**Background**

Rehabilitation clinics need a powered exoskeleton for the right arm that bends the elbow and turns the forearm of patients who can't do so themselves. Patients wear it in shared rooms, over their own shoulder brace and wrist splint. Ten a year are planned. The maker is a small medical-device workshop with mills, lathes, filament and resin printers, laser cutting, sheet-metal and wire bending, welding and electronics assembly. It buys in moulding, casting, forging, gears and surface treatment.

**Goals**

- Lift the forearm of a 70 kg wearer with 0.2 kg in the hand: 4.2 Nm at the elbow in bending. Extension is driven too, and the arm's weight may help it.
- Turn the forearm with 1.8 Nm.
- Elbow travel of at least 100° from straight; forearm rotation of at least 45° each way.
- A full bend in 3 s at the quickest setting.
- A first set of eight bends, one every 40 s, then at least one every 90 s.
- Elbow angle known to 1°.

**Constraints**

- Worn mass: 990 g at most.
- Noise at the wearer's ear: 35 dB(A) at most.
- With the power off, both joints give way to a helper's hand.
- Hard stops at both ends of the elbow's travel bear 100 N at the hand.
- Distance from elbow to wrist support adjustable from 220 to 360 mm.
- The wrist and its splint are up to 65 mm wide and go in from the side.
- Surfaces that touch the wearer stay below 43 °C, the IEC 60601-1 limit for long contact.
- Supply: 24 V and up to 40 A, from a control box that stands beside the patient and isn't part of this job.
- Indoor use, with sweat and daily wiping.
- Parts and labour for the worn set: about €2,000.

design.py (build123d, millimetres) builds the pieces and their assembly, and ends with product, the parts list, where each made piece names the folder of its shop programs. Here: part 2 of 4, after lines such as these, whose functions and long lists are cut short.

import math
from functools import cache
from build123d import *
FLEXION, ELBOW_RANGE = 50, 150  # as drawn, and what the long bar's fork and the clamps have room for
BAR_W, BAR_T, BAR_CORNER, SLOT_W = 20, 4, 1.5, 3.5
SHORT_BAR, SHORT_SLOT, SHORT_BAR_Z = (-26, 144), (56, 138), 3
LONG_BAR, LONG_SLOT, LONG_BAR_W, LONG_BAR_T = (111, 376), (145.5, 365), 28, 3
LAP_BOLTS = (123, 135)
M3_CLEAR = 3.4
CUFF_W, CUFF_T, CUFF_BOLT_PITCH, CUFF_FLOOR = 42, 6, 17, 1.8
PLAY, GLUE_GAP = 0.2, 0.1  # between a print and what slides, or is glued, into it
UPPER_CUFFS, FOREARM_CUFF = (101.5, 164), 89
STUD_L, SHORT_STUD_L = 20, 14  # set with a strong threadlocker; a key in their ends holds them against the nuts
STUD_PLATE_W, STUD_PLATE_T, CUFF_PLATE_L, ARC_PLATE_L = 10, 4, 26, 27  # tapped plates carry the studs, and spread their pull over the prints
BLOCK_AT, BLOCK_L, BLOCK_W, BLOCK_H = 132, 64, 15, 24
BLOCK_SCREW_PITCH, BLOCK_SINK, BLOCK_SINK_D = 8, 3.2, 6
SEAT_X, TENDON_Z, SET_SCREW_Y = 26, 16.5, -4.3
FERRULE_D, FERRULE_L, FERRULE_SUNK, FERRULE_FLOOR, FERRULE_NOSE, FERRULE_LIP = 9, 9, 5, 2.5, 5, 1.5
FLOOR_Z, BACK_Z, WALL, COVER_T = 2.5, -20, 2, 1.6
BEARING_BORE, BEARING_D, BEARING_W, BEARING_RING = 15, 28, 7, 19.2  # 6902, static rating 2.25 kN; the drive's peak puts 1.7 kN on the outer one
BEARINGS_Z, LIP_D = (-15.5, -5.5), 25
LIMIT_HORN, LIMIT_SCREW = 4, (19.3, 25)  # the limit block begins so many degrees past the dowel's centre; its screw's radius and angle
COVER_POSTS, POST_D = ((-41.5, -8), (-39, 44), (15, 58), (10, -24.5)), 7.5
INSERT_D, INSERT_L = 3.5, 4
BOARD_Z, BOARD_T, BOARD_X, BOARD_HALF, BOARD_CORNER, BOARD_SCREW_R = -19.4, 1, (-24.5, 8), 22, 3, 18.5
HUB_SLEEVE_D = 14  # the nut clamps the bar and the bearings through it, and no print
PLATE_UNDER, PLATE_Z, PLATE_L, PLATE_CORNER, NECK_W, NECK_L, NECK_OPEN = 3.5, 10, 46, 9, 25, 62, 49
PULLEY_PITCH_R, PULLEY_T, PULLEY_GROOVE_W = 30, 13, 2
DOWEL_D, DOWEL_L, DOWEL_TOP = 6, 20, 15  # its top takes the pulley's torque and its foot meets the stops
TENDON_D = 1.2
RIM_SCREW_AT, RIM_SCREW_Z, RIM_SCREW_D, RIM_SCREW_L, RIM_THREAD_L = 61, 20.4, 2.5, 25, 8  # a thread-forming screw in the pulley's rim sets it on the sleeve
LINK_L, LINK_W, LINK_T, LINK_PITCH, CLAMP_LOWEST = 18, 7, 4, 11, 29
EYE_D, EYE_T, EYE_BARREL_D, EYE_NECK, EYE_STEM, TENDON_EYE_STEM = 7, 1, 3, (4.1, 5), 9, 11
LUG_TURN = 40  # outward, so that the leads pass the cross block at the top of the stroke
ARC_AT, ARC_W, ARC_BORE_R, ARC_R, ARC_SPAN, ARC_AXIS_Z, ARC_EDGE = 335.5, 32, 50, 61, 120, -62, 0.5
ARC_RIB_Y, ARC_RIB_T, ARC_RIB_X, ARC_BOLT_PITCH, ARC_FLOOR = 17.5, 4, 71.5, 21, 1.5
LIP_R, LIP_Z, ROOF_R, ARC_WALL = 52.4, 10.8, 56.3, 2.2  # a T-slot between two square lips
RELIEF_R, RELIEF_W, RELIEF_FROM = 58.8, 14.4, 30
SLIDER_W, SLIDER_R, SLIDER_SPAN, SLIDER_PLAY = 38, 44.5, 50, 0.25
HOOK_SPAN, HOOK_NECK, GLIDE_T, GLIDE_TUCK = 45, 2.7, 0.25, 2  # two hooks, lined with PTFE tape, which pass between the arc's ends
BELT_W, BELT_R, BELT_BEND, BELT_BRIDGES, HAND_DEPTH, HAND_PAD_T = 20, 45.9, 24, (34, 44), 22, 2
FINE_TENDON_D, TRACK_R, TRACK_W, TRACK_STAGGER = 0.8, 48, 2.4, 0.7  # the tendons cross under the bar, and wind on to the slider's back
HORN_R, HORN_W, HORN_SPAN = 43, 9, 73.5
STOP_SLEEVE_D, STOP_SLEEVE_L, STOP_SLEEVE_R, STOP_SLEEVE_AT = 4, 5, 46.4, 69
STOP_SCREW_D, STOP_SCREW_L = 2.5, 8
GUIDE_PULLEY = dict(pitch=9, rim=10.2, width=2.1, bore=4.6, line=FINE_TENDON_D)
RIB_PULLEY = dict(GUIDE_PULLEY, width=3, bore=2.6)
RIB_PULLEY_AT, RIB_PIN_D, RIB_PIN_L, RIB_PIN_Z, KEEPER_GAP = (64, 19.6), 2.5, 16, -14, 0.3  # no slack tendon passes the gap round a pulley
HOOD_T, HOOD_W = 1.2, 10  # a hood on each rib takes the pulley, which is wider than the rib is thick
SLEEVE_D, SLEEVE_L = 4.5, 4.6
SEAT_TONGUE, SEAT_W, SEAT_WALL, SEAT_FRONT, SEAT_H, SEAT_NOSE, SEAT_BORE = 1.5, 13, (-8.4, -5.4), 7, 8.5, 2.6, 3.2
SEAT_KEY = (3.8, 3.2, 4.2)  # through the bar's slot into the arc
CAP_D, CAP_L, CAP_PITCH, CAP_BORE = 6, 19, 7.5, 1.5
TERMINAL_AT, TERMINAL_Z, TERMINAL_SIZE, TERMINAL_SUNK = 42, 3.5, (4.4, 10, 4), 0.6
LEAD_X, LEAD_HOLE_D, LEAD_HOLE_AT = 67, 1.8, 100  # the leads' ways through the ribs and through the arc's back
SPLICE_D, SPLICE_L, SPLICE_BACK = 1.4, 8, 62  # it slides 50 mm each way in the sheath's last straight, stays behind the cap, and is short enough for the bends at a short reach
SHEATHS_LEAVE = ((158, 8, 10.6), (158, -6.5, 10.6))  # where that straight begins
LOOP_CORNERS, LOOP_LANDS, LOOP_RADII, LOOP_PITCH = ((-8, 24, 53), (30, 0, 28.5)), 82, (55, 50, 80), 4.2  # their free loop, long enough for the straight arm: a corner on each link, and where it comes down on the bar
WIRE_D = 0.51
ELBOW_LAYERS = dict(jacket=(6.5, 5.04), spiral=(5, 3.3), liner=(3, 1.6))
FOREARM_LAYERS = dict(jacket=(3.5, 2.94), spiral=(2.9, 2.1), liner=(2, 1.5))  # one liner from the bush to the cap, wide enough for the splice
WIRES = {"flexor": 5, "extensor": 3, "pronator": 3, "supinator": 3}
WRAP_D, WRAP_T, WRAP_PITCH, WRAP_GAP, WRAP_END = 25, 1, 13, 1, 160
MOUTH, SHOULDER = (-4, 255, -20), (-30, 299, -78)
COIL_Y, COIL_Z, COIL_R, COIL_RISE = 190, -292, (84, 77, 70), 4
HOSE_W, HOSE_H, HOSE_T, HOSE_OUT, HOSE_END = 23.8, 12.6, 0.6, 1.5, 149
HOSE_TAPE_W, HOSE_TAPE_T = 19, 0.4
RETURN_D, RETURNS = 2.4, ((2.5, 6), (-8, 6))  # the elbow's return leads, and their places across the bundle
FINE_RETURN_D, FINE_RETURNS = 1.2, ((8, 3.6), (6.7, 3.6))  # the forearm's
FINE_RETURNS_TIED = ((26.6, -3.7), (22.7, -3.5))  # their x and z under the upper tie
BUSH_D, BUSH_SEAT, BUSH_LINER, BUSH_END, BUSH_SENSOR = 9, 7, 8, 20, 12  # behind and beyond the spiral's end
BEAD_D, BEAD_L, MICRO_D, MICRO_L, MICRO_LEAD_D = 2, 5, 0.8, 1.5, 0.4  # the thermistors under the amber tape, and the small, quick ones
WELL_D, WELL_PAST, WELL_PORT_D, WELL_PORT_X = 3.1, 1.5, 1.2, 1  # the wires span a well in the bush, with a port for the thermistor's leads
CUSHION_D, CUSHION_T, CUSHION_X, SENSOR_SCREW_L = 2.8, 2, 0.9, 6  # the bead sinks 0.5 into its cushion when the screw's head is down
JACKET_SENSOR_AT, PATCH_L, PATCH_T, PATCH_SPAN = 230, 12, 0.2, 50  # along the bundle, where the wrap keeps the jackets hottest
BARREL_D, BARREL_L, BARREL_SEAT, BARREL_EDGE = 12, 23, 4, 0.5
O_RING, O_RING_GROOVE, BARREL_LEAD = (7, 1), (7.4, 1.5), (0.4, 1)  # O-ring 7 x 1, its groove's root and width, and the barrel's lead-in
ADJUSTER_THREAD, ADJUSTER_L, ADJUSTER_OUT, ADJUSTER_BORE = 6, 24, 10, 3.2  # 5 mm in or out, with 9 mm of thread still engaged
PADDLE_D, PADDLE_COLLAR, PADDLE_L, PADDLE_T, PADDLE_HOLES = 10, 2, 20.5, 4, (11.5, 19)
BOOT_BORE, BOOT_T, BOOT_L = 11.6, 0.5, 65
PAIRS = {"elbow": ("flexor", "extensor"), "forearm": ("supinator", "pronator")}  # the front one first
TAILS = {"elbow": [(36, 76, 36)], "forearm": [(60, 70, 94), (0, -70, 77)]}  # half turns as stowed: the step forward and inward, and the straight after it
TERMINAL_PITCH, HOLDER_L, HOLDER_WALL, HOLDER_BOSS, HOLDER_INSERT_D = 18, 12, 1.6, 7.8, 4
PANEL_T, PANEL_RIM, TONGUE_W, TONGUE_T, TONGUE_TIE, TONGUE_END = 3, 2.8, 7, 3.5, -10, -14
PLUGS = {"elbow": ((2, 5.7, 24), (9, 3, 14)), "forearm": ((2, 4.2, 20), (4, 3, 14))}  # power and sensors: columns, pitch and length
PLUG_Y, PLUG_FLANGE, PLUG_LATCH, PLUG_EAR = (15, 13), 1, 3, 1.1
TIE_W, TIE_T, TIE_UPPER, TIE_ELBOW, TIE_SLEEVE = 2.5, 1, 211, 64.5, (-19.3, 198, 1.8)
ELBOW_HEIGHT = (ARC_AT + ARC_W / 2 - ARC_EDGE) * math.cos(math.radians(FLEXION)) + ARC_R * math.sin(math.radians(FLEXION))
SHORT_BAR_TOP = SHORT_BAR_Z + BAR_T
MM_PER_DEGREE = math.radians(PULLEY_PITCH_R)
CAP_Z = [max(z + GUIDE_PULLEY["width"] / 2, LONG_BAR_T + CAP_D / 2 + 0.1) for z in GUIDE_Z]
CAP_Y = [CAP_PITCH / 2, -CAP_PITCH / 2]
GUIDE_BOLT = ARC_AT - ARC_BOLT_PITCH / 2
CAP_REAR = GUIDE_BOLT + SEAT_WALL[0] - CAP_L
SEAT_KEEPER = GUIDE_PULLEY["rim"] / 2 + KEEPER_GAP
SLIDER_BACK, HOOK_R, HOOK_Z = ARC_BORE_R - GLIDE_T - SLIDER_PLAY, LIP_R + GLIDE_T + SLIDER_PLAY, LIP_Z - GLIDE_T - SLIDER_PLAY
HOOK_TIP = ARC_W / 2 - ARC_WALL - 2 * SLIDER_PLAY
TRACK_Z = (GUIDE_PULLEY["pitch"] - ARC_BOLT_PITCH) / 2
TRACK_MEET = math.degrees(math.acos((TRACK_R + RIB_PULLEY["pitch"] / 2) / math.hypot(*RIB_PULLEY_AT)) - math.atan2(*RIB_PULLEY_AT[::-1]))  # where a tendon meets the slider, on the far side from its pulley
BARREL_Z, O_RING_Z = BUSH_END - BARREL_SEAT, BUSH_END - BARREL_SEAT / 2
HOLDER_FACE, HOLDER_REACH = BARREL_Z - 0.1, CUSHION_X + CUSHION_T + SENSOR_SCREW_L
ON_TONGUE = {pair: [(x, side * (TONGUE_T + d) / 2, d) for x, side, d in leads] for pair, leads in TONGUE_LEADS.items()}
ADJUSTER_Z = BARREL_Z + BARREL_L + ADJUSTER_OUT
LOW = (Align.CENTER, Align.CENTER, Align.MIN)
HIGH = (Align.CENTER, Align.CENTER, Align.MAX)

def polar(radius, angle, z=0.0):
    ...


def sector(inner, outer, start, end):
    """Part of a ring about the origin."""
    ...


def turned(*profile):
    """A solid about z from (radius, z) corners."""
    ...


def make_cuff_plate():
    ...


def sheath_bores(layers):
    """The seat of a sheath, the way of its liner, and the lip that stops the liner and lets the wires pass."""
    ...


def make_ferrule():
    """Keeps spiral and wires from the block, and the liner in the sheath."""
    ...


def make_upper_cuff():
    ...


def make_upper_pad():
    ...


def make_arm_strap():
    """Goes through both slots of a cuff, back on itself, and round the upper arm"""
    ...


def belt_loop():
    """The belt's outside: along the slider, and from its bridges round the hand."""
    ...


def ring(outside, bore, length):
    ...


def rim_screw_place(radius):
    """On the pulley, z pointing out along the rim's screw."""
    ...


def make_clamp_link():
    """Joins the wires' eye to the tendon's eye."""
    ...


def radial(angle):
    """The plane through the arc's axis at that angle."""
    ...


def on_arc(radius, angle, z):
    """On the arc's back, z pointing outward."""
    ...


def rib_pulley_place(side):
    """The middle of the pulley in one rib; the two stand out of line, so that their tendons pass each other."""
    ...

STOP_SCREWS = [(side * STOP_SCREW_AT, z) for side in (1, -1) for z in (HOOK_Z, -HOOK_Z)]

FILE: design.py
def make_hand_arc():
    bed, room, (hub_x, hub_y) = -ARC_AXIS_Z, RIB_PULLEY["rim"] / 2 + KEEPER_GAP, RIB_PULLEY_AT
    with BuildPart() as arc:
        with BuildSketch(radial(-ARC_SPAN)) as section:
            with Locations((ARC_BORE_R, 0)):
                Rectangle(ARC_R - ARC_BORE_R, ARC_W, align=(Align.MIN, Align.CENTER))
            chamfer(section.vertices(), ARC_EDGE)
            with Locations((ROOF_R, 0)):
                Rectangle(ROOF_R - LIP_R, ARC_W - 2 * ARC_WALL, align=(Align.MAX, Align.CENTER), mode=Mode.SUBTRACT)
                Rectangle(ROOF_R - SLIDER_R, 2 * LIP_Z, align=(Align.MAX, Align.CENTER), mode=Mode.SUBTRACT)
        revolve(axis=Axis.Z, revolution_arc=2 * ARC_SPAN)
        for start in (RELIEF_FROM, -ARC_SPAN):  # the roof is thinner between the hooks, where the leads lie
            extrude(sector(LIP_R, RELIEF_R, start, start + ARC_SPAN - RELIEF_FROM), amount=RELIEF_W / 2, both=True, mode=Mode.SUBTRACT)
        with BuildSketch() as saddle:  # the bar's bed between two ribs
            with Locations((ARC_BORE_R, 0)):
                Rectangle(ARC_RIB_X - ARC_BORE_R, 2 * (ARC_RIB_Y + ARC_RIB_T), align=(Align.MIN, Align.CENTER))
            with Locations((bed, 0)):
                Rectangle(ARC_RIB_X, 2 * ARC_RIB_Y, align=(Align.MIN, Align.CENTER), mode=Mode.SUBTRACT)
            fillet(saddle.vertices().group_by(Axis.X)[-1], 1)
            Circle(ARC_R - 2, mode=Mode.SUBTRACT)
        extrude(amount=ARC_W / 2, both=True)
        with Locations(*[(bed, 0, side * ARC_BOLT_PITCH / 2) for side in (-1, 1)]):
            Cylinder(M3_CLEAR / 2, 2 * ARC_FLOOR, rotation=(0, 90, 0), mode=Mode.SUBTRACT)
        with Locations((bed - ARC_FLOOR, 0, -(ARC_PLATE_L + PLAY) / 2)):  # the studs' plate slides in from the front
            Box(STUD_PLATE_T + 0.7, STUD_PLATE_W + PLAY, ARC_W, align=(Align.MAX, Align.CENTER, Align.MIN), mode=Mode.SUBTRACT)
        with Locations((bed, 0, SEAT_WALL[0] + SEAT_KEY[0] + PLAY - ARC_BOLT_PITCH / 2)):  # a notch for the sheath seat's key
            Box(2 * (SEAT_KEY[2] - LONG_BAR_T + PLAY), SEAT_KEY[1] + PLAY, SEAT_KEY[0], align=HIGH, mode=Mode.SUBTRACT)
        with Locations(Plane((LEAD_X, 0, TERMINAL_Z), z_dir=(0, 1, 0))):
            Hole(LEAD_HOLE_D / 2)
        for side in (-1, 1):
            with BuildSketch(Plane.XY.offset(TRACK_Z)):  # the hood
                with Locations((hub_x, side * hub_y)):
                    Circle(room + HOOD_T)
                    Rectangle(hub_x - ARC_BORE_R, 2 * (room + HOOD_T), align=(Align.MAX, Align.CENTER))
                Rectangle(2 * ARC_RIB_X, 2 * (hub_y - room + 0.2), mode=Mode.SUBTRACT)
                Circle(ARC_R - 2, mode=Mode.SUBTRACT)
            extrude(amount=HOOD_W / 2, both=True)
            with BuildSketch(Plane.XY.offset(rib_pulley_place(side).position.Z)):  # the pulley's pocket, open to the channel, and the tendon's ways
                with Locations((hub_x, side * hub_y)):
                    Circle(room)
                    Rectangle(hub_x - SLIDER_R, 2 * room, align=(Align.MAX, Align.CENTER))
                with Locations((hub_x, side * (hub_y - room / 2))):
                    Rectangle(2 * room, room)
                with Locations(Rot(0, 0, -side * TRACK_MEET) * Pos(TRACK_R - 1, side * 30)):
                    Rectangle(4, 20)
            extrude(amount=RIB_PULLEY["width"] / 2 + PLAY, both=True, mode=Mode.SUBTRACT)
            with Locations((hub_x, side * hub_y, ARC_W / 2)):
                Hole((RIB_PIN_D + GLUE_GAP) / 2, ARC_W / 2 - RIB_PIN_Z)
            with Locations(on_arc(ARC_R - TERMINAL_SUNK, side * TERMINAL_AT, TERMINAL_Z)):
                Box(TERMINAL_SIZE[2] + PLAY, TERMINAL_SIZE[1] + PLAY, 2, align=LOW, mode=Mode.SUBTRACT)
            with Locations(on_arc(ARC_R, side * LEAD_HOLE_AT, TERMINAL_Z)):
                Hole(LEAD_HOLE_D / 2, ARC_R - LIP_R)
        with Locations(*[on_arc(ARC_R, *at) for at in STOP_SCREWS]):  # a stop screw stands before each end of each hook
            CounterBoreHole((STOP_SCREW_D + PLAY) / 2, (INSERT_D + GLUE_GAP) / 2, INSERT_L, ARC_R - ROOF_R + 1)
    return arc.part


def glide_tucks(more=0):
    """The two ends of a tape, turned down into the slider's back."""
    with BuildSketch(mode=Mode.PRIVATE) as tucks:
        with Locations(*[Rot(0, 0, side * HOOK_SPAN) * Pos(SLIDER_BACK + GLIDE_T, 0) for side in (-1, 1)]):
            Rectangle(GLIDE_TUCK + GLIDE_T + more, GLIDE_T + 2 * more, align=(Align.MAX, Align.CENTER))
    return tucks.sketch


def make_hand_slider():
    root, dive = TRACK_R - FINE_TENDON_D / 2, math.degrees(math.acos(STOP_SLEEVE_R / TRACK_R))
    with BuildPart() as slider:
        extrude(sector(SLIDER_R, SLIDER_BACK, -SLIDER_SPAN, SLIDER_SPAN), amount=SLIDER_W / 2, both=True)
        with BuildSketch(radial(-HOOK_SPAN)):  # two hooks run behind the arc's lips
            top = ROOF_R - 0.4
            Polygon((SLIDER_BACK, HOOK_Z - HOOK_NECK), (top, HOOK_Z - HOOK_NECK), (top, HOOK_TIP), (HOOK_R, HOOK_TIP), (HOOK_R, HOOK_Z), (SLIDER_BACK, HOOK_Z), align=None)
            mirror(about=Plane.XZ)
        revolve(axis=Axis.Z, revolution_arc=2 * HOOK_SPAN)
        with BuildSketch(Plane.XY.offset(HOOK_Z + 0.1), Plane.XY.offset(-ARC_W / 2 - 0.1)):  # slits take the tapes' ends, so that they can't peel or creep
            add(glide_tucks(PLAY))
        extrude(amount=ARC_W / 2 - HOOK_Z, mode=Mode.SUBTRACT)
        with BuildSketch(Plane.XY.offset(TRACK_Z)):  # two horns carry the tendons' track on
            add(sector(HORN_R, SLIDER_BACK, -HORN_SPAN, HORN_SPAN))
        extrude(amount=HORN_W / 2, both=True)
        extrude(belt_loop(), amount=BELT_W / 2 + 0.7, both=True, mode=Mode.SUBTRACT)
        with BuildSketch():  # the belt passes behind two bridges
            add(sector(SLIDER_R - HAND_PAD_T, SLIDER_R, *BELT_BRIDGES))
            mirror(about=Plane.XZ)
        extrude(amount=BELT_W / 2 + 4, both=True)
        with BuildSketch(Plane.XY.offset(TRACK_Z)):  # the track, which dives to each stop sleeve
            add(sector(root, ARC_BORE_R, -HORN_SPAN, HORN_SPAN))
            with Locations(*[Rot(0, 0, side * (STOP_SLEEVE_AT + dive / 2)) * Pos(STOP_SLEEVE_R - FINE_TENDON_D / 2, 0) for side in (-1, 1)]):
                Rectangle(5, 2 * SLIDER_W / 3, align=(Align.MIN, Align.CENTER))
        extrude(amount=TRACK_W / 2, both=True, mode=Mode.SUBTRACT)
        with BuildSketch(Plane.XY.offset(TRACK_Z - STOP_SLEEVE_L / 2)):  # each sleeve goes in from the side, with its tendon through a slit
            with Locations(*[Rot(0, 0, side * STOP_SLEEVE_AT) * Pos(STOP_SLEEVE_R, 0) for side in (-1, 1)]):
                Circle((STOP_SLEEVE_D + PLAY) / 2)
                Rectangle(STOP_SLEEVE_D, FINE_TENDON_D + 0.3, align=(Align.MIN, Align.CENTER))
        extrude(amount=HORN_W, mode=Mode.SUBTRACT)
    return slider.part


def make_glide_tape():
    """Laid into the groove under one hook, it runs on three faces of the lip."""
    with BuildPart() as tape:
        with BuildSketch(radial(-HOOK_SPAN)):
            Polygon((SLIDER_BACK, ARC_W / 2), (SLIDER_BACK, HOOK_Z), (HOOK_R, HOOK_Z), (HOOK_R, HOOK_TIP), (HOOK_R - GLIDE_T, HOOK_TIP), (HOOK_R - GLIDE_T, HOOK_Z + GLIDE_T),
                    (SLIDER_BACK + GLIDE_T, HOOK_Z + GLIDE_T), (SLIDER_BACK + GLIDE_T, ARC_W / 2), align=None)
        revolve(axis=Axis.Z, revolution_arc=2 * HOOK_SPAN)
        with BuildSketch(Plane.XY.offset(HOOK_Z + GLIDE_T)):
            add(glide_tucks())
        extrude(amount=ARC_W / 2 - HOOK_Z - GLIDE_T)
    return tape.part


def sheave_profile(pitch, rim, width, bore, line):
    root, flank = (pitch - line) / 2, min((rim - pitch + line) / 2, width / 2 - line / 2 - 0.3)
    return [(bore / 2, 0), (rim / 2, 0), (rim / 2, (width - line) / 2 - flank), (root, (width - line) / 2), (root, (width + line) / 2), (rim / 2, (width + line) / 2 + flank), (rim / 2, width), (bore / 2, width)]


def make_guide_pulley():
    return turned(*sheave_profile(**GUIDE_PULLEY))


def make_rib_pulley():
    return turned(*sheave_profile(**RIB_PULLEY))


def seat_outline():
    with BuildSketch(mode=Mode.PRIVATE) as outline:
        with Locations((SEAT_WALL[0], 0)):
            Rectangle(SEAT_FRONT - SEAT_WALL[0], SEAT_W, align=(Align.MIN, Align.CENTER))
        fillet(outline.vertices().group_by(Axis.X)[-1], 5)
    return outline.sketch


def make_sheath_seat():
    """Takes the thrust of both forearm sheaths, under the guide pulleys; its wall and its front lip keep slack tendons in their grooves."""
    with BuildPart() as seat:
        extrude(seat_outline(), amount=SEAT_TONGUE + SLEEVE_L)
        with Locations((0, 0, SEAT_TONGUE)):
            Box(2 * SEAT_KEEPER, SEAT_W, SLEEVE_L, align=LOW, mode=Mode.SUBTRACT)
        with Locations((SEAT_WALL[0], 0)):
            Box(SEAT_WALL[1] - SEAT_WALL[0], SEAT_W, SEAT_H, align=(Align.MIN, Align.CENTER, Align.MIN))
            Box(*SEAT_KEY, align=(Align.MIN, Align.CENTER, Align.MAX))
        Hole(SEAT_BORE / 2)
        with Locations(*[Plane((SEAT_WALL[0], y, z - LONG_BAR_T), z_dir=(-1, 0, 0)) for y, z in zip(CAP_Y, CAP_Z)]):
            Hole(SEAT_NOSE / 2, SEAT_WALL[1] - SEAT_WALL[0])
    return seat.part


# ---------------------------------------------------------------- far terminals

BARREL_PROFILE = [(BUSH_D / 2, BARREL_LEAD[1]), (BUSH_D / 2 + BARREL_LEAD[0], 0), (BARREL_D / 2 - BARREL_EDGE, 0), (BARREL_D / 2, BARREL_EDGE), (BARREL_D / 2, BARREL_L - BARREL_EDGE), (BARREL_D / 2 - BARREL_EDGE, BARREL_L),
                  (ADJUSTER_THREAD / 2, BARREL_L), (ADJUSTER_THREAD / 2, BARREL_SEAT), (BUSH_D / 2, BARREL_SEAT)]


def make_terminal_barrel():
    return turned(*BARREL_PROFILE)


def terminal_bush(layers):
    """Insulates the barrel, which turns on its end, from the sheath's spiral. It stops the liner; in its well the bare wires touch nothing but a thermistor."""
    seat, way, lip = sheath_bores(layers)
    with BuildPart() as bush:
        with Locations((0, 0, -BUSH_SEAT)):
            Cylinder(BUSH_D / 2 - 0.05, BUSH_SEAT + BUSH_END, align=LOW)
        with Locations((0, 0, O_RING_Z - O_RING_GROOVE[1] / 2)):
            add(ring(BUSH_D, *O_RING_GROOVE), mode=Mode.SUBTRACT)
        Hole(lip / 2)
        with Locations(Plane((0, 0, -BUSH_SEAT), z_dir=(0, 0, -1))):
            CounterBoreHole(way / 2, seat / 2, BUSH_SEAT, BUSH_SEAT + BUSH_LINER)
        with Locations(Plane((0, 0, BUSH_SENSOR), z_dir=(1, 0, 0))):
            add(turned((0, -WELL_PAST - 0.3 * WELL_D), (WELL_D / 2, -WELL_PAST), (WELL_D / 2, BUSH_D), (0, BUSH_D)), mode=Mode.SUBTRACT)
        with Locations(Plane((WELL_PORT_X, 0, BUSH_SENSOR), z_dir=(0, 1, 0))):
            Hole(WELL_PORT_D / 2)
    return bush.part


def make_elbow_bush():
    return terminal_bush(ELBOW_LAYERS)


def make_forearm_bush():
    return terminal_bush(FOREARM_LAYERS)


ADJUSTER_BORE_Z = PADDLE_HOLES[0] - EYE_NECK[1] + 0.4  # the bore runs on as a groove for the eye's barrel
ADJUSTER_RELIEF = (4.8, 2)
ADJUSTER_PROFILE = [(ADJUSTER_BORE / 2, -ADJUSTER_L), (ADJUSTER_THREAD / 2 - 0.6, -ADJUSTER_L), (ADJUSTER_THREAD / 2, 0.6 - ADJUSTER_L), (ADJUSTER_THREAD / 2, -ADJUSTER_RELIEF[1]),
                    (ADJUSTER_RELIEF[0] / 2, -ADJUSTER_RELIEF[1]), (ADJUSTER_RELIEF[0] / 2, 0), (PADDLE_D / 2, 0), (PADDLE_D / 2, PADDLE_COLLAR + PADDLE_L), (0, PADDLE_COLLAR + PADDLE_L),
                    (0, ADJUSTER_BORE_Z + 0.3 * ADJUSTER_BORE), (ADJUSTER_BORE / 2, ADJUSTER_BORE_Z)]


def make_terminal_screw():
    """The wires come through its bore; their eye and the supply's lug are screwed to its flat head."""
    with BuildPart() as screw:
        add(turned(*ADJUSTER_PROFILE))
        with Locations((-EYE_T / 2, 0, PADDLE_COLLAR)):
            Box(PADDLE_D, PADDLE_D, PADDLE_L, align=(Align.MIN, Align.CENTER, Align.MIN), mode=Mode.SUBTRACT)
            with Locations((-PADDLE_T, 0)):
                Box(PADDLE_D, PADDLE_D, PADDLE_L, align=(Align.MAX, Align.CENTER, Align.MIN), mode=Mode.SUBTRACT)
        with Locations(*[Plane((0, 0, z), z_dir=(1, 0, 0)) for z in PADDLE_HOLES]):
            Hole(1.5, PADDLE_D)
    return screw.part


def make_terminal_boot():
    """Stretched over the barrel, it keeps the live, warm terminal from the wearer and from its neighbours."""
    return ring(BARREL_D + 2 * BOOT_T, BOOT_BORE, BOOT_L)


def plug_size(columns, pitch):
    return columns * pitch + 1 + 2 * PLUG_EAR, 2 * pitch + 1


def plug_place(k):
    """In a holder, with the latch outward; k is 0 for the power plug and 1 for the sensors' plug."""
    return Rot(0, 0, 180 * k) * Pos(0, PLUG_Y[k])


def terminal_holder(pair):
    """Holds two bushes side by side, both plugs in a panel, and on a tongue the leads that come along the sheaths"""
    tube, back = BUSH_D / 2 + HOLDER_WALL, HOLDER_FACE - HOLDER_L
    with BuildPart() as holder:
        with BuildSketch(Plane.XY.offset(HOLDER_FACE)):
            for k, (columns, pitch, _) in enumerate(PLUGS[pair]):
                wide, high = plug_size(columns, pitch)
                with Locations(Rot(0, 0, 180 * k) * Pos(0, -PANEL_T)):
                    RectangleRounded(wide + 2 * PANEL_RIM, PLUG_Y[k] + high / 2 + PLUG_LATCH + 2 * PANEL_T, PANEL_T, align=(Align.CENTER, Align.MIN))
                with Locations(plug_place(k)):
                    Rectangle(wide + PLAY, high + PLAY, mode=Mode.SUBTRACT)
                    Rectangle(pitch + PLAY, high / 2 + PLUG_LATCH + PLAY, align=(Align.CENTER, Align.MIN), mode=Mode.SUBTRACT)
        extrude(amount=-PANEL_T)
        with Locations((0, 0, HOLDER_FACE)):
            with GridLocations(TERMINAL_PITCH, 0, 2, 1):
                Cylinder(tube, HOLDER_L, align=HIGH)
            with GridLocations(TERMINAL_PITCH + HOLDER_REACH, 0, 2, 1):
                Box(HOLDER_REACH, HOLDER_BOSS, HOLDER_BOSS, align=HIGH)
        with BuildSketch(Plane.XZ):  # the web, and the tongue, whose end widens to keep the tie
            Polygon((0, HOLDER_FACE), (0, TONGUE_END), (TONGUE_W / 2 + 0.8, TONGUE_END), (TONGUE_W / 2, TONGUE_TIE - TIE_W / 2), (TONGUE_W / 2, back),
                    (TERMINAL_PITCH / 2, back), (TERMINAL_PITCH / 2, HOLDER_FACE), align=None)
            mirror(about=Plane.YZ)
        extrude(amount=TONGUE_T / 2, both=True)
        with GridLocations(TERMINAL_PITCH, 0, 2, 1):
            Hole((BUSH_D + GLUE_GAP) / 2)
        for side in (-1, 1):
            with Locations(Plane((side * TERMINAL_PITCH / 2, 0, BUSH_SENSOR), z_dir=(side, 0, 0))):
                Cylinder(HOLDER_INSERT_D / 2, 2 * HOLDER_REACH, align=LOW, mode=Mode.SUBTRACT)
            with Locations(Plane((side * (TERMINAL_PITCH / 2 + WELL_PORT_X), 0, BUSH_SENSOR - PLAY), z_dir=(0, -1, 0))):
                Cylinder(WELL_PORT_D / 2 + 2 * PLAY, tube, align=LOW, mode=Mode.SUBTRACT)
    return holder.part


def make_elbow_holder():
    return terminal_holder("elbow")


def make_forearm_holder():
    return terminal_holder("forearm")

# ---------------------------------------------------------------- the actuators' routes


def rounded(corners, radius):
    """Straights through the corners, joined by bends."""
    corners, edges = [Vector(c) for c in corners], []
    start = corners[0]
    for k, (a, b, c) in enumerate(zip(corners, corners[1:], corners[2:])):
        before, after = (b - a).normalized(), (c - b).normalized()
        reach = (radius[k] if isinstance(radius, tuple) else radius) * math.tan(math.radians(before.get_angle(after)) / 2)
        assert (b - start).dot(before) > reach, f"no room for the bend at {b}"
        edges += [Edge.make_line(start, b - before * reach), Edge.make_tangent_arc(b - before * reach, before, b + after * reach)]
        start = b + after * reach
    return edges + [Edge.make_line(start, corners[-1])]


@cache
def bundle():
    """The bundle's centre line, from the coil over the shoulder to the wrap's mouth."""
    return rounded([(SHOULDER[0], COIL_Y, COIL_Z), (*SHOULDER[:2], COIL_Z), SHOULDER, MOUTH], (50, 55))


@cache
def coil():
    """The centre line before that, in quarter turns from the coil's inner end."""
    z, edges = COIL_Z, []
    for k, radius in enumerate(COIL_R):
        way = 1 if k % 2 == 0 else -1
        at = [Vector(SHOULDER[0], COIL_Y - way * p.Y, z + way * (radius + p.X)) for p in (polar(radius, a) for a in range(0, 181, 45))]
        edges = [Edge.make_three_point_arc(*at[:3]), Edge.make_three_point_arc(*at[2:])] + edges
        z += 2 * radius * way
    return edges


def carried(edge, side, share):
    """A sideways vector at an edge's start, carried along that share of it without twist."""
    turn = (edge % 0).cross(edge % 1)
    return side if turn.length < 1e-6 else side.rotate(Axis((0, 0, 0), turn), (edge % 0).get_angle(edge % 1) * share)


def in_bundle(across, outward):
    edges, side = [], Vector(across, 0, outward)
    for edge in coil() + bundle():
        points = [edge @ t + carried(edge, side, t) for t in (0, 0.5, 1)]
        edges.append(Edge.make_line(points[0], points[2]) if edge.geom_type == GeomType.LINE else Edge.make_three_point_arc(*points))
        side = carried(edge, side, 1)
    return edges


def from_bundle(across, outward, lead, corners, radius):
    edges = in_bundle(across, outward)
    mouth, way = edges[-1] @ 1, edges[-1] % 1
    return edges + rounded([mouth, mouth + way * lead, *corners], radius)


SHEATH_SEAT_Y = BLOCK_AT + BLOCK_W / 2 - FERRULE_SUNK + FERRULE_FLOOR
# Place across the bundle; way out of the mouth; corners down the upper arm; their radii.
# No bend is tighter than 50 wire diameters, and the wires come to 1.5 and 2.1 m.
ROUTES = {
    "flexor": (-0.3, 10, [(15.5, 217, -5.5), (SEAT_X, 155, TENDON_Z), (SEAT_X, SHEATH_SEAT_Y, TENDON_Z)], (26, 40, 35)),
    "extensor": (-8.2, 30, [(-4, 207, 13), (-SEAT_X, 155, TENDON_Z), (-SEAT_X, SHEATH_SEAT_Y, TENDON_Z)], (26, 40, 35)),
    "pronator": (5.7, 10, [(21.5, 215, -7.5), (19.5, 130, 6), (17.3, 122, 9.5)], (26, 30, 30)),
    "supinator": (9.7, 9, [(25.3, 217, -6.5), (23.7, 130, 6), (21.5, 122, 9.5)], (26, 30, 30)),
}
LAYERS = {"flexor": ELBOW_LAYERS, "extensor": ELBOW_LAYERS, "pronator": FOREARM_LAYERS, "supinator": FOREARM_LAYERS}
PAIR_OF = {name: pair for pair, names in PAIRS.items() for name in names}


@cache
def row(pair):
    """Where a pair lies side by side after its first half turn, so slanted that both sheaths have one length."""
    (front, rear), (forward, inward, _) = (ROUTES[name][0] for name in PAIRS[pair]), TAILS[pair][0]
    bearing = math.atan2(forward, inward)
    slant = bearing - math.asin((front - rear) / TERMINAL_PITCH * math.sin(bearing))
    return Plane(coil()[0] @ 0 + ((front + rear) / 2 + forward, COIL_RISE, -inward), x_dir=(math.cos(slant), 0, math.sin(slant)), z_dir=(0, 1, 0))


def tail(pair, in_hose, in_row):
    """The way of a sheath or a lead from its pair's holder to the hose."""
    way = Vector(0, 1, 0)
    at = coil()[0] @ 0 + (in_hose[0], COIL_RISE, in_hose[1])
    edges = [Edge.make_line(at, at - way * COIL_RISE)]
    for k, (forward, inward, straight) in enumerate(TAILS[pair]):
        step = Vector(forward, 0, -inward) if k else row(pair).from_local_coords(in_row) - at
        edges.insert(0, Edge.make_three_point_arc(at + step, at + step / 2 + way * step.length / 2, at))
        at, way = at + step - way * straight, -way
        edges.insert(0, Edge.make_line(at, edges[0] @ 0))
    return edges


@cache
def route(name):
    """From the far terminal, round the coil and over the shoulder, to the cross block."""
    (across, lead, corners, radius), pair = ROUTES[name], PAIR_OF[name]
    return tail(pair, (across, 0), (TERMINAL_PITCH * (0.5 - PAIRS[pair].index(name)), 0)) + from_bundle(across, 0, lead, corners, radius)


@cache
def holder_plane(pair):
    """Between the far ends of a pair, z pointing away from the sheaths."""
    last = tail(pair, (0, 0), (0, 0))[0]
    return Plane(last @ 0, x_dir=row(pair).x_dir * -(last % 0).Y, z_dir=-(last % 0))


def stretched(name, far, near):
    first, *between, last = route(name)
    return Wire([Edge.make_line(first @ 0 - (first % 0) * far, first @ 1), *between, Edge.make_line(last @ 0, last @ 1 + (last % 1) * near)])


def far_end(name):
    """On the sheath's far end, z pointing away from it and x away from its neighbour."""
    at, holder = route(name)[0] @ 0, holder_plane(PAIR_OF[name])
    return Plane(at, x_dir=at - holder.origin, z_dir=holder.z_dir)


def through_block(name):
    return SHEATH_SEAT_Y - BLOCK_AT + BLOCK_W / 2 if LAYERS[name] is ELBOW_LAYERS else 0


def make_sheath_layer(name, layer):
    """The liner stands out of the spiral at both ends, and is shut in between two lips; as it warms, it snakes in its play."""
    far, near = (BUSH_LINER, max(through_block(name) - FERRULE_LIP, 0)) if layer == "liner" else (0, 0)
    with BuildPart() as tube:
        with BuildSketch(far_end(name).offset(far)):
            Circle(LAYERS[name][layer][0] / 2)
            Circle(LAYERS[name][layer][1] / 2, mode=Mode.SUBTRACT)
        sweep(path=stretched(name, far, near))
    return tube.part


def wire_places(name):
    """The wires of one actuator lie side by side, untwisted."""
    count = WIRES[name]
    return [polar((WIRE_D - 0.02) / 2 / math.sin(math.pi / count) if count > 1 else 0, 360 * k / count) for k in range(count)]


def wires_across(name):
    return 2 * wire_places(name)[0].X + WIRE_D


def make_wires(name):
    far = ADJUSTER_Z + PADDLE_HOLES[0] - EYE_NECK[1]
    with BuildPart() as wires:
        with BuildSketch(far_end(name).offset(far)):
            with Locations(*wire_places(name)):
                Circle(WIRE_D / 2)
            if WIRES[name] > 2:
                Circle(WIRE_D / 2)
        sweep(path=stretched(name, far, through_block(name)))
    return wires.part


def make_outer_hose():
    *turns, level = in_bundle(0, HOSE_OUT)[:len(coil()) + 3]
    path = Wire([*turns, Edge.make_line(level @ 0, across_bundle(HOSE_END).from_local_coords((0, HOSE_OUT)))])
    with BuildPart() as hose:
        with BuildSketch(Plane(path @ 0, x_dir=(1, 0, 0), z_dir=path % 0)):
            SlotOverall(HOSE_W + 2 * HOSE_T, HOSE_H + 2 * HOSE_T)
            SlotOverall(HOSE_W, HOSE_H, mode=Mode.SUBTRACT)
        sweep(path=path)
    return hose.part


def on_bundle(s):
    """Centre and two square directions, s along the bundle."""
    u, v = Vector(1, 0, 0), Vector(0, 0, -1)
    for edge in bundle():
        t = min(s / edge.length, 1)
        u, v = carried(edge, u, t), carried(edge, v, t)
        if s <= edge.length + 1e-6:
            return edge @ t, u, v
        s -= edge.length


def across_bundle(s):
    centre, u, v = on_bundle(s)
    return Plane(centre, x_dir=u, z_dir=u.cross(v))


def make_spiral_wrap():
    """A band wound round the bundle where it lies on the wearer."""
    end = sum(e.length for e in bundle()) - WRAP_PITCH + WRAP_GAP
    halves, steps = int(2 * (end - WRAP_END) / WRAP_PITCH), 6
    corners = [(0, WRAP_D / 2), (WRAP_PITCH - WRAP_GAP, WRAP_D / 2), (WRAP_PITCH - WRAP_GAP, WRAP_D / 2 - WRAP_T), (0, WRAP_D / 2 - WRAP_T)]

    def point(turns, along, radius):
        centre, u, v = on_bundle(end - turns * WRAP_PITCH + along)
        return centre + (u * math.cos(2 * math.pi * turns) + v * math.sin(2 * math.pi * turns)) * radius

    faces = []
    for k in range(halves):
        rails = [Edge.make_spline([point((k + i / steps) / 2, *c) for i in range(steps + 1)], parameters=list(range(steps + 1))) for c in corners]
        faces += [Face.make_surface_from_curves(a, b) for a, b in zip(rails, rails[1:] + rails[:1])]
    faces += [Face(Wire.make_polygon([point(turns, *c) for c in corners])) for turns in (0, halves / 2)]
    return Solid(Shell(faces)).fix()


def on_sheath(name, back):
    """The plane across a sheath, so far back from its seat."""
    for edge in reversed(route(name)):
        if back <= edge.length:
            t = 1 - back / edge.length
            way = edge % t
            return Plane(edge @ t, x_dir=Vector(0, 0, 1).cross(way).cross(way) * -1, z_dir=way)
        back -= edge.length


# Tape over a thermistor on each elbow sheath, which watches the jacket beside the wearer: rows of distance from the seat and diameter; the thermistor's place
TAPES = {"flexor": (((8, 14), (17, 15), (28, 13), (40, 10), (52, 8.2), (60, 7.6)), 22), "extensor": (((49, 9.5), (56, 13), (65, 13.5), (74, 13), (82, 11), (88, 8)), 65)}
BEAD_TURN = {"flexor": -60, "extensor": 80}  # round the sheath from its outer side
LEAD_ON_SHEATH = 116  # where its leads, out of the wrap, come down on the sheath
BEAD_X = (ELBOW_LAYERS["jacket"][0] + BEAD_D) / 2 + 0.05


def bead_place(name):
    return on_sheath(name, TAPES[name][1]).location * Rot(0, 0, BEAD_TURN[name]) * Pos(BEAD_X, 0, -BEAD_L / 2)


def make_tape(name):
    rows = TAPES[name][0]
    with BuildPart() as tape:
        for back, d in rows:
            with BuildSketch(on_sheath(name, back)):
                Circle(d / 2)
        loft()
        with BuildSketch(Plane(route(name)[-7] @ 0, z_dir=route(name)[-7] % 0)):
            Circle(ELBOW_LAYERS["jacket"][0] / 2 + 0.03)
        sweep(path=Wire(route(name)[-7:]), mode=Mode.SUBTRACT)
        with Locations(bead_place(name)):
            Cylinder(BEAD_D / 2 + 0.1, BEAD_L, align=LOW, mode=Mode.SUBTRACT)
            Box(2 * BEAD_L, BEAD_D - 0.4, 2 * BEAD_L, align=(Align.MIN, Align.CENTER, Align.MAX), mode=Mode.SUBTRACT)  # the leads come out between two turns
    return tape.part


def patch_place(name):
    """On a sheath inside the wrap, x pointing up through its thermistor."""
    return across_bundle(JACKET_SENSOR_AT).location * Pos(ROUTES[name][0], 0) * Rot(0, 0, 90)


def make_patch(jacket):
    """Tape that holds a small thermistor on a jacket"""
    bead = (jacket + MICRO_D) / 2
    with BuildPart() as patch:
        with BuildSketch():
            add(sector(jacket / 2, jacket / 2 + PATCH_T, -PATCH_SPAN, PATCH_SPAN))
            SlotCenterPoint((jacket / 2, 0), (bead, 0), MICRO_D + 2 * PATCH_T)
            Circle(jacket / 2 + 0.03, mode=Mode.SUBTRACT)
        extrude(amount=PATCH_L / 2, both=True)
        with Locations((bead, 0)):
            Cylinder(MICRO_D / 2 + 0.02, MICRO_L, align=LOW, mode=Mode.SUBTRACT)
            Box(MICRO_LEAD_D, 2 * MICRO_LEAD_D + 0.1, PATCH_L, align=HIGH, mode=Mode.SUBTRACT)
    return patch.part


def girth(rounds, more):
    """The taut loop round circles (centre, radius), so much further out."""
    outermost = [max(rounds, key=lambda c: c[0].dot(polar(1, a + 0.5)) + c[1]) for a in range(360)]
    touched = [c for k, c in enumerate(outermost) if c is not outermost[k - 1]]
    pairs = list(zip(touched, touched[1:] + touched[:1]))
    normals = [math.degrees(math.atan2((q - p).Y, (q - p).X) - math.acos((r - s) / (q - p).length)) for (p, r), (q, s) in pairs]
    with BuildSketch(mode=Mode.PRIVATE) as loop:
        with BuildLine():
            for k, ((p, r), (q, s)) in enumerate(pairs):
                CenterArc(p, r + more, normals[k - 1], (normals[k] - normals[k - 1]) % 360)
                Line(p + polar(r + more, normals[k]), q + polar(s + more, normals[k]))
        make_face()
    return loop.sketch


def make_tie(bar, cables, head):
    """A cable tie drawn tight round a bar (height of its back, width, thickness) and cables (x, y, diameter), its head on the side at that angle."""
    rounds = [(Vector(x, y), d / 2 + 0.05) for x, y, d in cables]
    if bar:
        rounds += [(Vector(side * bar[1] / 2, bar[0] + up), 0.05) for side in (-1, 1) for up in (0, bar[2])]
    way = polar(1, head)
    centre, radius = max(rounds, key=lambda c: c[0].dot(way) + c[1])
    with BuildPart() as tie:
        with BuildSketch():
            add(girth(rounds, TIE_T))
            add(girth(rounds, 0), mode=Mode.SUBTRACT)
        extrude(amount=TIE_W / 2, both=True)
        with Locations(Pos(centre + way * (radius + 0.3)) * Rot(0, 0, head)):
            Box(3.6, 5, 4.7, align=(Align.MIN, Align.CENTER, Align.CENTER))
            Box(7, TIE_T, TIE_W, align=(Align.MIN, Align.CENTER, Align.CENTER))
    return tie.part


def make_hose_tape():
    """Wound half on the hose's end and half on the sheaths and leads that leave it"""
    rounds = [(Vector(ROUTES[name][0], 0), LAYERS[name]["jacket"][0] / 2 + 0.05) for name in ROUTES] + [(Vector(*at), d / 2 + 0.05) for d, places in ((RETURN_D, RETURNS), (FINE_RETURN_D, FINE_RETURNS)) for at in places]
    inside = 2 * HOSE_T + GLUE_GAP
    with BuildPart() as tape:
        with BuildSketch(Plane.XY.offset(HOSE_TAPE_T)):
            with Locations((0, HOSE_OUT)):
                SlotOverall(HOSE_W + inside + 2 * HOSE_TAPE_T, HOSE_H + inside + 2 * HOSE_TAPE_T)
        extrude(amount=-HOSE_TAPE_W / 2 - HOSE_TAPE_T)
        extrude(girth(rounds, HOSE_TAPE_T), amount=HOSE_TAPE_W / 2, dir=(0, 0, 1))
        extrude(girth(rounds, 0), amount=HOSE_TAPE_W / 2, dir=(0, 0, 1), mode=Mode.SUBTRACT)
        with BuildSketch():
            with Locations((0, HOSE_OUT)):
                SlotOverall(HOSE_W + inside, HOSE_H + inside)
        extrude(amount=-HOSE_TAPE_W / 2, mode=Mode.SUBTRACT)
    return tape.part


def crossing(name, y):
    """Where a sheath passes that height on the upper arm, as a round for a tie."""
    edge = next(e for e in reversed(route(name)) if (e @ 0).Y >= y >= (e @ 1).Y)
    t = min((k / 50 for k in range(51)), key=lambda t: abs((edge @ t).Y - y))
    slope = abs((edge % t).Y)
    return (edge @ t).X, -(edge @ t).Z, (LAYERS[name]["jacket"][0] + TIE_W * math.sqrt(1 - slope**2)) / slope


# ---------------------------------------------------------------- standard parts


def shank(d, length):
    return turned((0, 0), (d / 2, 0), (d / 2, 0.12 * d - length), (0.38 * d, -length), (0, -length))


def hexagon(flats, height):
    with BuildPart(mode=Mode.PRIVATE) as prism:
        with BuildSketch():
            RegularPolygon(flats / 2, 6, major_radius=False)
        extrude(amount=height)
        edge = 0.06 * flats
        add(turned((0, 0), (flats / 2, 0), (0.6 * flats, edge), (0.6 * flats, height - edge), (flats / 2, height), (0, height)), mode=Mode.INTERSECT)
    return prism.part


def key_socket(flats, top, depth):
    with BuildPart(mode=Mode.PRIVATE) as socket:
        with BuildSketch(Plane.XY.offset(top)):
            RegularPolygon(flats / 2, 6, major_radius=False)
        extrude(amount=-depth)
    return socket.part


def make_hex_bolt(length):
    with BuildPart() as bolt:
        add(shank(3, length))
        add(hexagon(5.5, 2))
    return bolt.part


def make_cap_screw(d, length, head, key):
    with BuildPart() as screw:
        add(shank(d, length))
        add(turned((0, 0), (head / 2, 0), (head / 2, 0.9 * d), (head / 2 - 0.1 * d, d), (0, d)))
        add(key_socket(key, d, 0.55 * d), mode=Mode.SUBTRACT)
    return screw.part


def make_button_screw(d, length, key):
    with BuildPart() as screw:
        add(shank(d, length))
        with BuildSketch(Plane.XZ):
            with BuildLine():
                Polyline((0.4 * d, 0.55 * d), (0, 0.55 * d), (0, 0), (0.95 * d, 0), (0.95 * d, 0.08 * d))
                RadiusArc((0.95 * d, 0.08 * d), (0.4 * d, 0.55 * d), -1.1 * d)
            make_face()
        revolve(axis=Axis.Z)
        add(key_socket(key, 0.55 * d, 0.35 * d), mode=Mode.SUBTRACT)
    return screw.part


def make_set_screw(d, length, key):
    with BuildPart() as screw:
        add(shank(d, length))
        add(key_socket(key, 0, 0.35 * length), mode=Mode.SUBTRACT)
    return screw.part


def make_nut(d, flats, height, collar=0):
    with BuildPart() as nut:
        add(hexagon(flats, height))
        if collar:
            add(turned((0, height), (0.47 * flats, height), (0.47 * flats, height + 0.6 * collar), (0.4 * flats, height + collar), (0, height + collar)))
        Hole(d / 2)
    return nut.part


def make_pin(d, length):
    with BuildPart() as pin:
        Cylinder(d / 2, length, align=LOW)
        chamfer(pin.edges().filter_by(GeomType.CIRCLE), min(0.1 * d, 0.3))
    return pin.part


def make_dowel():
    """ISO 8734; the end with the lead stands on z = 0."""
    return turned((0, 0), (DOWEL_D / 2 - 0.3, 0), (DOWEL_D / 2, 1.2), (DOWEL_D / 2, DOWEL_L - 0.4), (DOWEL_D / 2 - 0.4, DOWEL_L), (0, DOWEL_L))


def make_insert(d, outside):
    return turned((d / 2, 0), (outside / 2, 0), (outside / 2, -INSERT_L), (d / 2, -INSERT_L))


def make_barrel_ring():
    """An O-ring in the bush keeps the barrel on its seat while the wires are slack, and lets it turn"""
    with BuildPart() as o_ring:
        Torus((O_RING_GROOVE[0] + O_RING[1]) / 2, O_RING[1] / 2)
    return o_ring.part


def make_bearing_outer():
    inner, land = BEARING_RING / 2 + 0.05, LIP_D / 2
    return turned((inner, 0.3), (land, 0.3), (land, 0), (BEARING_D / 2, 0), (BEARING_D / 2, BEARING_W), (land, BEARING_W), (land, BEARING_W - 0.3), (inner, BEARING_W - 0.3))


LUG_T, LUG_BARREL, LUG_SLEEVE = 0.75, 3.3, (5, 15)  # crimp ring terminal M3, 0.5 to 1.5 mm2


def make_lug():
    with BuildPart() as lug:
        with BuildSketch():
            Circle(2.85)
            Rectangle(4.8, 2.8, align=(Align.MIN, Align.CENTER))
            Circle(1.6, mode=Mode.SUBTRACT)
        extrude(amount=LUG_T)
        with BuildSketch(Plane.YZ.offset(4.2)):
            with Locations((0, LUG_BARREL / 2)):
                Circle(LUG_BARREL / 2)
                Circle(LUG_BARREL / 2 - LUG_T, mode=Mode.SUBTRACT)
        extrude(amount=4.8)
    return lug.part


def make_lug_sleeve():
    with BuildPart() as sleeve:
        with BuildSketch(Plane.YZ.offset(LUG_SLEEVE[0])):
            with Locations((0, LUG_BARREL / 2)):
                Circle(2.15)
                Circle(LUG_BARREL / 2, mode=Mode.SUBTRACT)
        extrude(amount=LUG_SLEEVE[1] - LUG_SLEEVE[0])
    return sleeve.part


def make_eye(bore, stem):
    """An M3 eye, crimped or swaged on the straight end of wires or a tendon."""
    flat, full = EYE_NECK
    with BuildPart() as eye:
        with BuildSketch():
            Circle(EYE_D / 2)
            Rectangle(full, EYE_BARREL_D - 0.4, align=(Align.MIN, Align.CENTER))
            Circle(1.6, mode=Mode.SUBTRACT)
        extrude(amount=EYE_T)
        with Locations(Plane((0, 0, EYE_T / 2), z_dir=(1, 0, 0))):
            add(turned((0, flat), (0.4 * EYE_T, flat), (EYE_BARREL_D / 2, full), (EYE_BARREL_D / 2, stem), (bore / 2, stem), (bore / 2, full), (0, full)))
    return eye.part


def make_sheath_cap():
    nose, seat, way = (SEAT_NOSE - GLUE_GAP) / 2, FOREARM_LAYERS["jacket"][0] / 2 + 0.05, CAP_BORE / 2
    return turned((way, 3), (nose, 3), (nose, 0), (CAP_D / 2 - 0.6, 0), (CAP_D / 2, -2), (CAP_D / 2, -CAP_L), (seat, -CAP_L), (seat, -2), (way, -2))


def make_splice():
    """Swaged on the wires, which enter at its top, and on the tendon."""
    wires, tendon = wires_across("pronator") / 2, FINE_TENDON_D / 2
    return turned((tendon, 0), (SPLICE_D / 2, 0), (SPLICE_D / 2, SPLICE_L), (wires, SPLICE_L), (wires, SPLICE_L / 2), (tendon, SPLICE_L / 2))


def make_screw_terminal():
    high, long, wide = TERMINAL_SIZE
    with BuildPart() as terminal:
        Box(wide, long, high, align=LOW)
        fillet(terminal.edges().filter_by(Axis.Y).group_by(Axis.Z)[-1], 0.8)
        with Locations(Plane((0, long / 2, 1.7), z_dir=(0, 1, 0))):
            Hole(1.1)
        with Locations((0, -long / 4, high), (0, long / 4, high)):
            Hole(1, high - 1.7)
    return terminal.part


def make_plug(columns, pitch, length):
    """A two-row crimp housing for a panel, with keyed towers, a latch, a flange and two sprung ears; the wires enter at z = 0."""
    (wide, high), body, catch = plug_size(columns, pitch), 0.7 * length, PLUG_FLANGE + PANEL_T + 0.05
    with BuildPart() as plug:
        with BuildSketch(Plane.XZ):
            side = wide / 2
            Polygon((0, 0), (side + 1.5, 0), (side + 1.5, PLUG_FLANGE), (side, PLUG_FLANGE), (side, catch - 0.5), (side - PLUG_EAR, catch - 0.5), (side - PLUG_EAR, body - 0.8), (side - 0.5, body - 0.8),
                    (side - 0.5, catch), (side + 0.55, catch), (side + 0.55, catch + 0.4), (side, catch + 2), (side, body), (0, body), align=None)
            mirror(about=Plane.YZ)
        extrude(amount=high / 2, both=True)
        with GridLocations(pitch, pitch, columns, 2):
            Box(0.82 * pitch, 0.82 * pitch, length, align=LOW)
            Box(0.6 * pitch, 0.6 * pitch, 0.3 * length, align=LOW, mode=Mode.SUBTRACT)
            with Locations((0, 0, length)):
                Hole(0.22 * pitch, 0.4 * length)
        with BuildSketch(Plane.YZ):
            Polygon((pitch, 0.3 * length), (pitch + 2, 0.3 * length), (pitch + 2.5, 0), (pitch + 3.5, 0), (pitch + 3, 0.85 * length), (pitch + 1.2, 0.75 * length), (pitch + 2, 0.7 * length), (pitch + 2, 0.45 * length), (pitch, 0.45 * length), align=None)
        extrude(amount=0.45 * pitch, both=True)
    return plug.part


def make_encoder_socket():
    with BuildPart() as socket:
        Box(4.3, 7, 2.9, align=LOW)
        with Locations((-0.6, 0, 1.5)):
            Box(3.1, 6.1, 1.9, mode=Mode.SUBTRACT)
    return socket.part


def make_encoder_plug():
    with BuildPart() as plug:
        with Locations((-0.6, 0, 1.5)):
            Box(3.1, 6.14, 1.94)
        with Locations((-2.15, 0, 1.5)):
            Box(2, 7, 2.7, align=(Align.MAX, Align.CENTER, Align.CENTER))
    return plug.part


# ---------------------------------------------------------------- places

UPPER = Plane((0, 0, ELBOW_HEIGHT), x_dir=(1, 0, 0), z_dir=(0, -1, 0)).location
FORE = UPPER * Rot(0, 0, FLEXION - 90)
ARC = FORE * Plane((ARC_AT, 0, ARC_AXIS_Z), x_dir=(0, 0, 1), z_dir=(1, 0, 0)).location
FLIP = Rot(180, 0, 0)
TANGENT = math.degrees(math.acos(PULLEY_PITCH_R / math.hypot(SEAT_X, BLOCK_AT - BLOCK_W / 2)) - math.atan2(BLOCK_AT - BLOCK_W / 2, SEAT_X))  # the tendons lean in to the seats by so much


def clamp_place(side):
    """On the line from the pulley's tangent to the seat, x pointing up it; side 1 is the flexor, in front."""
    travel = FLEXION if side > 0 else ELBOW_RANGE - FLEXION
    return UPPER * Rot(0, 0, -side * TANGENT) * Pos(side * PULLEY_PITCH_R, CLAMP_LOWEST + travel * MM_PER_DEGREE, TENDON_Z) * Rot(0, 0, 90)


def splice_place(k):
    """On the last straight of a forearm sheath, z pointing up it towards the elbow; k is 0 for the upper one."""
    cap = Vector(CAP_REAR, CAP_Y[k], CAP_Z[k])
    way = (Vector(SHEATHS_LEAVE[k]) - cap).normalized()
    return FORE * Plane(cap + way * SPLICE_BACK, z_dir=way).location


def free_loop(k, aside=0.0):
    """A forearm sheath from below the cross block, over the pulley, to the short bar's end; k is 0 for the upper one."""
    o, fore, (upper, lower) = LOOP_PITCH * (0.5 - k) + aside, Rot(0, 0, FLEXION - 90), LOOP_CORNERS
    on_bar = [(lower[0], lower[1] + o, lower[2]), *[(x, SHEATHS_LEAVE[k][1] + aside, SHEATHS_LEAVE[k][2]) for x in (LOOP_LANDS, SHORT_BAR[1])]]
    return rounded([route(PAIRS["forearm"][k])[-1] @ 1 + (aside, 0), Vector(upper) + (o, 0), *[(fore * Pos(*at)).position for at in on_bar]], LOOP_RADII)


def under_elbow_tie(k):
    """Where that sheath passes the tie on the short bar, as a round for it."""
    points = [(edge @ (n / 50)).rotate(Axis.Z, 90 - FLEXION) for edge in free_loop(k) for n in range(51)]
    at = min(points, key=lambda p: abs(p.X - TIE_ELBOW))
    return at.Y, at.Z, FOREARM_LAYERS["jacket"][0] + 1


def spot(place, *at):
    return [round(v, 3) for v in (place * Pos(*at)).position]


def heading(place, *way):
    return [round(v, 4) for v in ((place * Pos(*way)).position - place.position).normalized()]


def run(body, place, edges, step=45):
    """Points of a cable along edges."""
    points = [(edges[0] @ 0, edges[0] % 0)]
    for edge in edges:
        count = math.ceil((edge % 0).get_angle(edge % 0.5) * 2 / step) or 1
        points += [(edge @ (k / count), edge % (k / count)) for k in range(1, count + 1) if edge.length > 0.8 or edge is edges[-1]]
    return [[body, spot(place, *p), heading(place, *way)] for p, way in points]


def point(body, place, at, way):
    return [body, spot(place, *at), heading(place, *way)]


def round_about(body, place, centre, radius, angles):
    """Points of a cable on a circle about z, in the order of the angles."""
    turn = 90 if angles[-1] > angles[0] else -90
    return [point(body, place, Vector(centre) + polar(radius, a), polar(1, a + turn)) for a in angles]


def backwards(points):
    return [[body, at, [-v for v in way]] for body, at, way in reversed(points)]


if __name__ == "__main__":
    upper_cuffs = [UPPER * Plane((0, y, -BAR_T), x_dir=(-1, 0, 0), z_dir=(0, 1, 0)).location for y in UPPER_CUFFS]
    forearm_cuff = FORE * Plane((FOREARM_CUFF, 0, 0), x_dir=(0, 1, 0), z_dir=(1, 0, 0)).location
    upper_studs = [UPPER * Pos(0, y + side * CUFF_BOLT_PITCH / 2) for y in UPPER_CUFFS for side in (-1, 1)]
    cuff_studs = [FORE * Pos(FOREARM_CUFF + side * CUFF_BOLT_PITCH / 2, 0, SHORT_BAR_TOP) for side in (-1, 1)]
    lap_studs = [FORE * Pos(x, 0, SHORT_BAR_TOP) for x in LAP_BOLTS]
    guide_stud, arc_stud = (FORE * Pos(x, 0, LONG_BAR_T) for x in (GUIDE_BOLT, GUIDE_BOLT + ARC_BOLT_PITCH))
    outer_studs = [*upper_studs, *cuff_studs, *lap_studs, arc_stud]
    guide_top = guide_stud * Pos(0, 0, SEAT_TONGUE + SLEEVE_L)
    block_screws = [UPPER * Pos(0, BLOCK_AT + side * BLOCK_SCREW_PITCH / 2) for side in (-1, 1)]
    board_screws = [UPPER * Pos(0, side * BOARD_SCREW_R) for side in (-1, 1)]
    posts = [UPPER * Pos(*p, BACK_Z) for p in COVER_POSTS]
    clamps = [clamp_place(1), clamp_place(-1)]
    eyes = [[place * Pos(end * LINK_PITCH / 2, 0, -EYE_T / 2) * Rot(0, 0, 90 - 90 * end) for place in clamps] for end in (1, -1)]
    holders = {pair: UPPER * holder_plane(pair).location for pair in PAIRS}
    ends = [UPPER * Plane(far_end(name).origin, x_dir=holder_plane(PAIR_OF[name]).y_dir, z_dir=far_end(name).z_dir).location for name in ROUTES]
    far_eyes, far_lugs = ([end * Pos(-EYE_T / 2, 0, ADJUSTER_Z + z) * Rot(0, 90, 0) * Rot(0, 0, turn) for end in ends] for z, turn in zip(PADDLE_HOLES, (0, 180)))
    lugs = [place * Pos(0, 0, EYE_T + 0.5) * Rot(0, 0, -side * LUG_TURN) for side, place in zip((1, -1), eyes[0])] + far_lugs
    bushes = [UPPER * far_end(name).location for name in ROUTES]
    wells = [place * Pos(0, 0, BUSH_SENSOR) * Rot(0, 90, 0) for place in bushes]
    far_beads = [UPPER * Plane(far_end(name).from_local_coords(((wires_across(name) + MICRO_D) / 2, 0, BUSH_SENSOR)), x_dir=far_end(name).z_dir, z_dir=-holder_plane(PAIR_OF[name]).y_dir).location for name in ROUTES]
    jacket_beads = {name: UPPER * patch_place(name) * Pos((LAYERS[name]["jacket"][0] + MICRO_D) / 2, 0) for name in ROUTES}
    limit_screw = UPPER * Pos(polar(*LIMIT_SCREW, BACK_Z)) * FLIP
    washered = [place * Pos(0, 0, EYE_T) for place in eyes[1] + far_eyes] + [place * Pos(0, 0, LUG_T) for place in far_lugs]
    stop_screws = [ARC * on_arc(ARC_R, *at) for at in STOP_SCREWS]
    terminals = [ARC * on_arc(ARC_R - TERMINAL_SUNK, side * TERMINAL_AT, TERMINAL_Z) for side in (1, -1)]
    rib_pulleys = [ARC * rib_pulley_place(side) for side in (1, -1)]
    stop_sleeves = [ARC * Rot(0, 0, -side * STOP_SLEEVE_AT) * Pos(STOP_SLEEVE_R, 0, TRACK_Z) for side in (1, -1)]
    splices = [splice_place(k) for k in (0, 1)]
    rim_screw = FORE * Pos(0, 0, PLATE_Z) * rim_screw_place(HUB_SLEEVE_D / 2 + RIM_SCREW_L)
    caps = [FORE * Pos(GUIDE_BOLT + SEAT_WALL[0], y, z) * Rot(0, 90, 0) for y, z in zip(CAP_Y, CAP_Z)]
    plugs = {pair: [place * plug_place(k) * Pos(0, 0, HOLDER_FACE - PANEL_T - PLUG_FLANGE) for k in (0, 1)] for pair, place in holders.items()}

    large_washer, washer, nut = ring(9, 3.2, 0.8), ring(7, 3.2, 0.5), make_nut(3, 5.5, 2.4, 1.6)
    short_bolt, stud, cuff_plate = make_hex_bolt(14), make_set_screw(3, STUD_L, 1.5), make_cuff_plate()
    upper_cuff, upper_pad, arm_strap, ferrule = make_upper_cuff(), make_upper_pad(), make_arm_strap(), make_ferrule()
    block_screw, set_screw, bar_screw = make_cap_screw(3, 30, 5.5, 2.5), make_set_screw(2, 5, 0.9), make_button_screw(3, 10, 2)
    board_screw, cover_screw, insert = make_button_screw(2.5, 8, 1.5), make_button_screw(2.5, 6, 1.5), make_insert(2.5, INSERT_D)
    bearing_outer, bearing_inner = make_bearing_outer(), ring(BEARING_RING, BEARING_BORE, BEARING_W)
    link, clamp_screw, lug, lug_sleeve = make_clamp_link(), make_button_screw(3, 5, 2), make_lug(), make_lug_sleeve()
    wire_eye, extensor_eye, forearm_eye = (make_eye(wires_across(name), EYE_STEM) for name in ("flexor", "extensor", "pronator"))
    barrel, terminal_screw, elbow_bush, forearm_bush = make_terminal_barrel(), make_terminal_screw(), make_elbow_bush(), make_forearm_bush()
    lock_nut, boot, lug_screw, tendon_eye = make_nut(ADJUSTER_THREAD, 10, 3), make_terminal_boot(), make_button_screw(3, 6, 2), make_eye(TENDON_D, TENDON_EYE_STEM)
    guide_pulley, rib_pulley, rib_pin, stop_screw = make_guide_pulley(), make_rib_pulley(), make_pin(RIB_PIN_D, RIB_PIN_L), make_button_screw(STOP_SCREW_D, STOP_SCREW_L, 1.5)
    cap, screw_terminal, lead_screw, splice = make_sheath_cap(), make_screw_terminal(), make_cap_screw(2, 4, 3.8, 1.5), make_splice()

    stop_sleeve, wire_end, bead, glide_tape = make_pin(STOP_SLEEVE_D, STOP_SLEEVE_L), make_pin(FINE_TENDON_D, 5), make_pin(BEAD_D, BEAD_L), make_glide_tape()
    micro_bead, cushion, sensor_screw, holder_insert = make_pin(MICRO_D, MICRO_L), make_pin(CUSHION_D, CUSHION_T), make_button_screw(3, SENSOR_SCREW_L, 2), make_insert(3, HOLDER_INSERT_D)
    thin, barrel_ring = FOREARM_LAYERS["jacket"][0], make_barrel_ring()
    wide_patch, narrow_patch = make_patch(ELBOW_LAYERS["jacket"][0]), make_patch(thin)
    lead_ties = {pair: make_tie((-TONGUE_T / 2, TONGUE_W, TONGUE_T), leads, 90) for pair, leads in ON_TONGUE.items()}
    upper_tie = make_tie((0, BAR_W, BAR_T), [crossing(name, TIE_UPPER) for name in ("flexor", "pronator", "supinator")] + [(x, -z, FINE_RETURN_D + PLAY) for x, z in FINE_RETURNS_TIED], -35)
    elbow_tie = make_tie((0, BAR_W, SHORT_BAR_TOP), [under_elbow_tie(k) for k in (0, 1)], 10)
    hand_tie = make_tie((0, LONG_BAR_W, LONG_BAR_T), [(y, z, CAP_D) for y, z in zip(CAP_Y, CAP_Z)], 10)
    coil_tie = make_tie(None, [(side * (HOSE_W - HOSE_H) / 2, y, HOSE_H + 2 * HOSE_T + 0.1) for side in (-1, 1) for y in (0, 2 * (COIL_R[0] - COIL_R[1]))], 180)
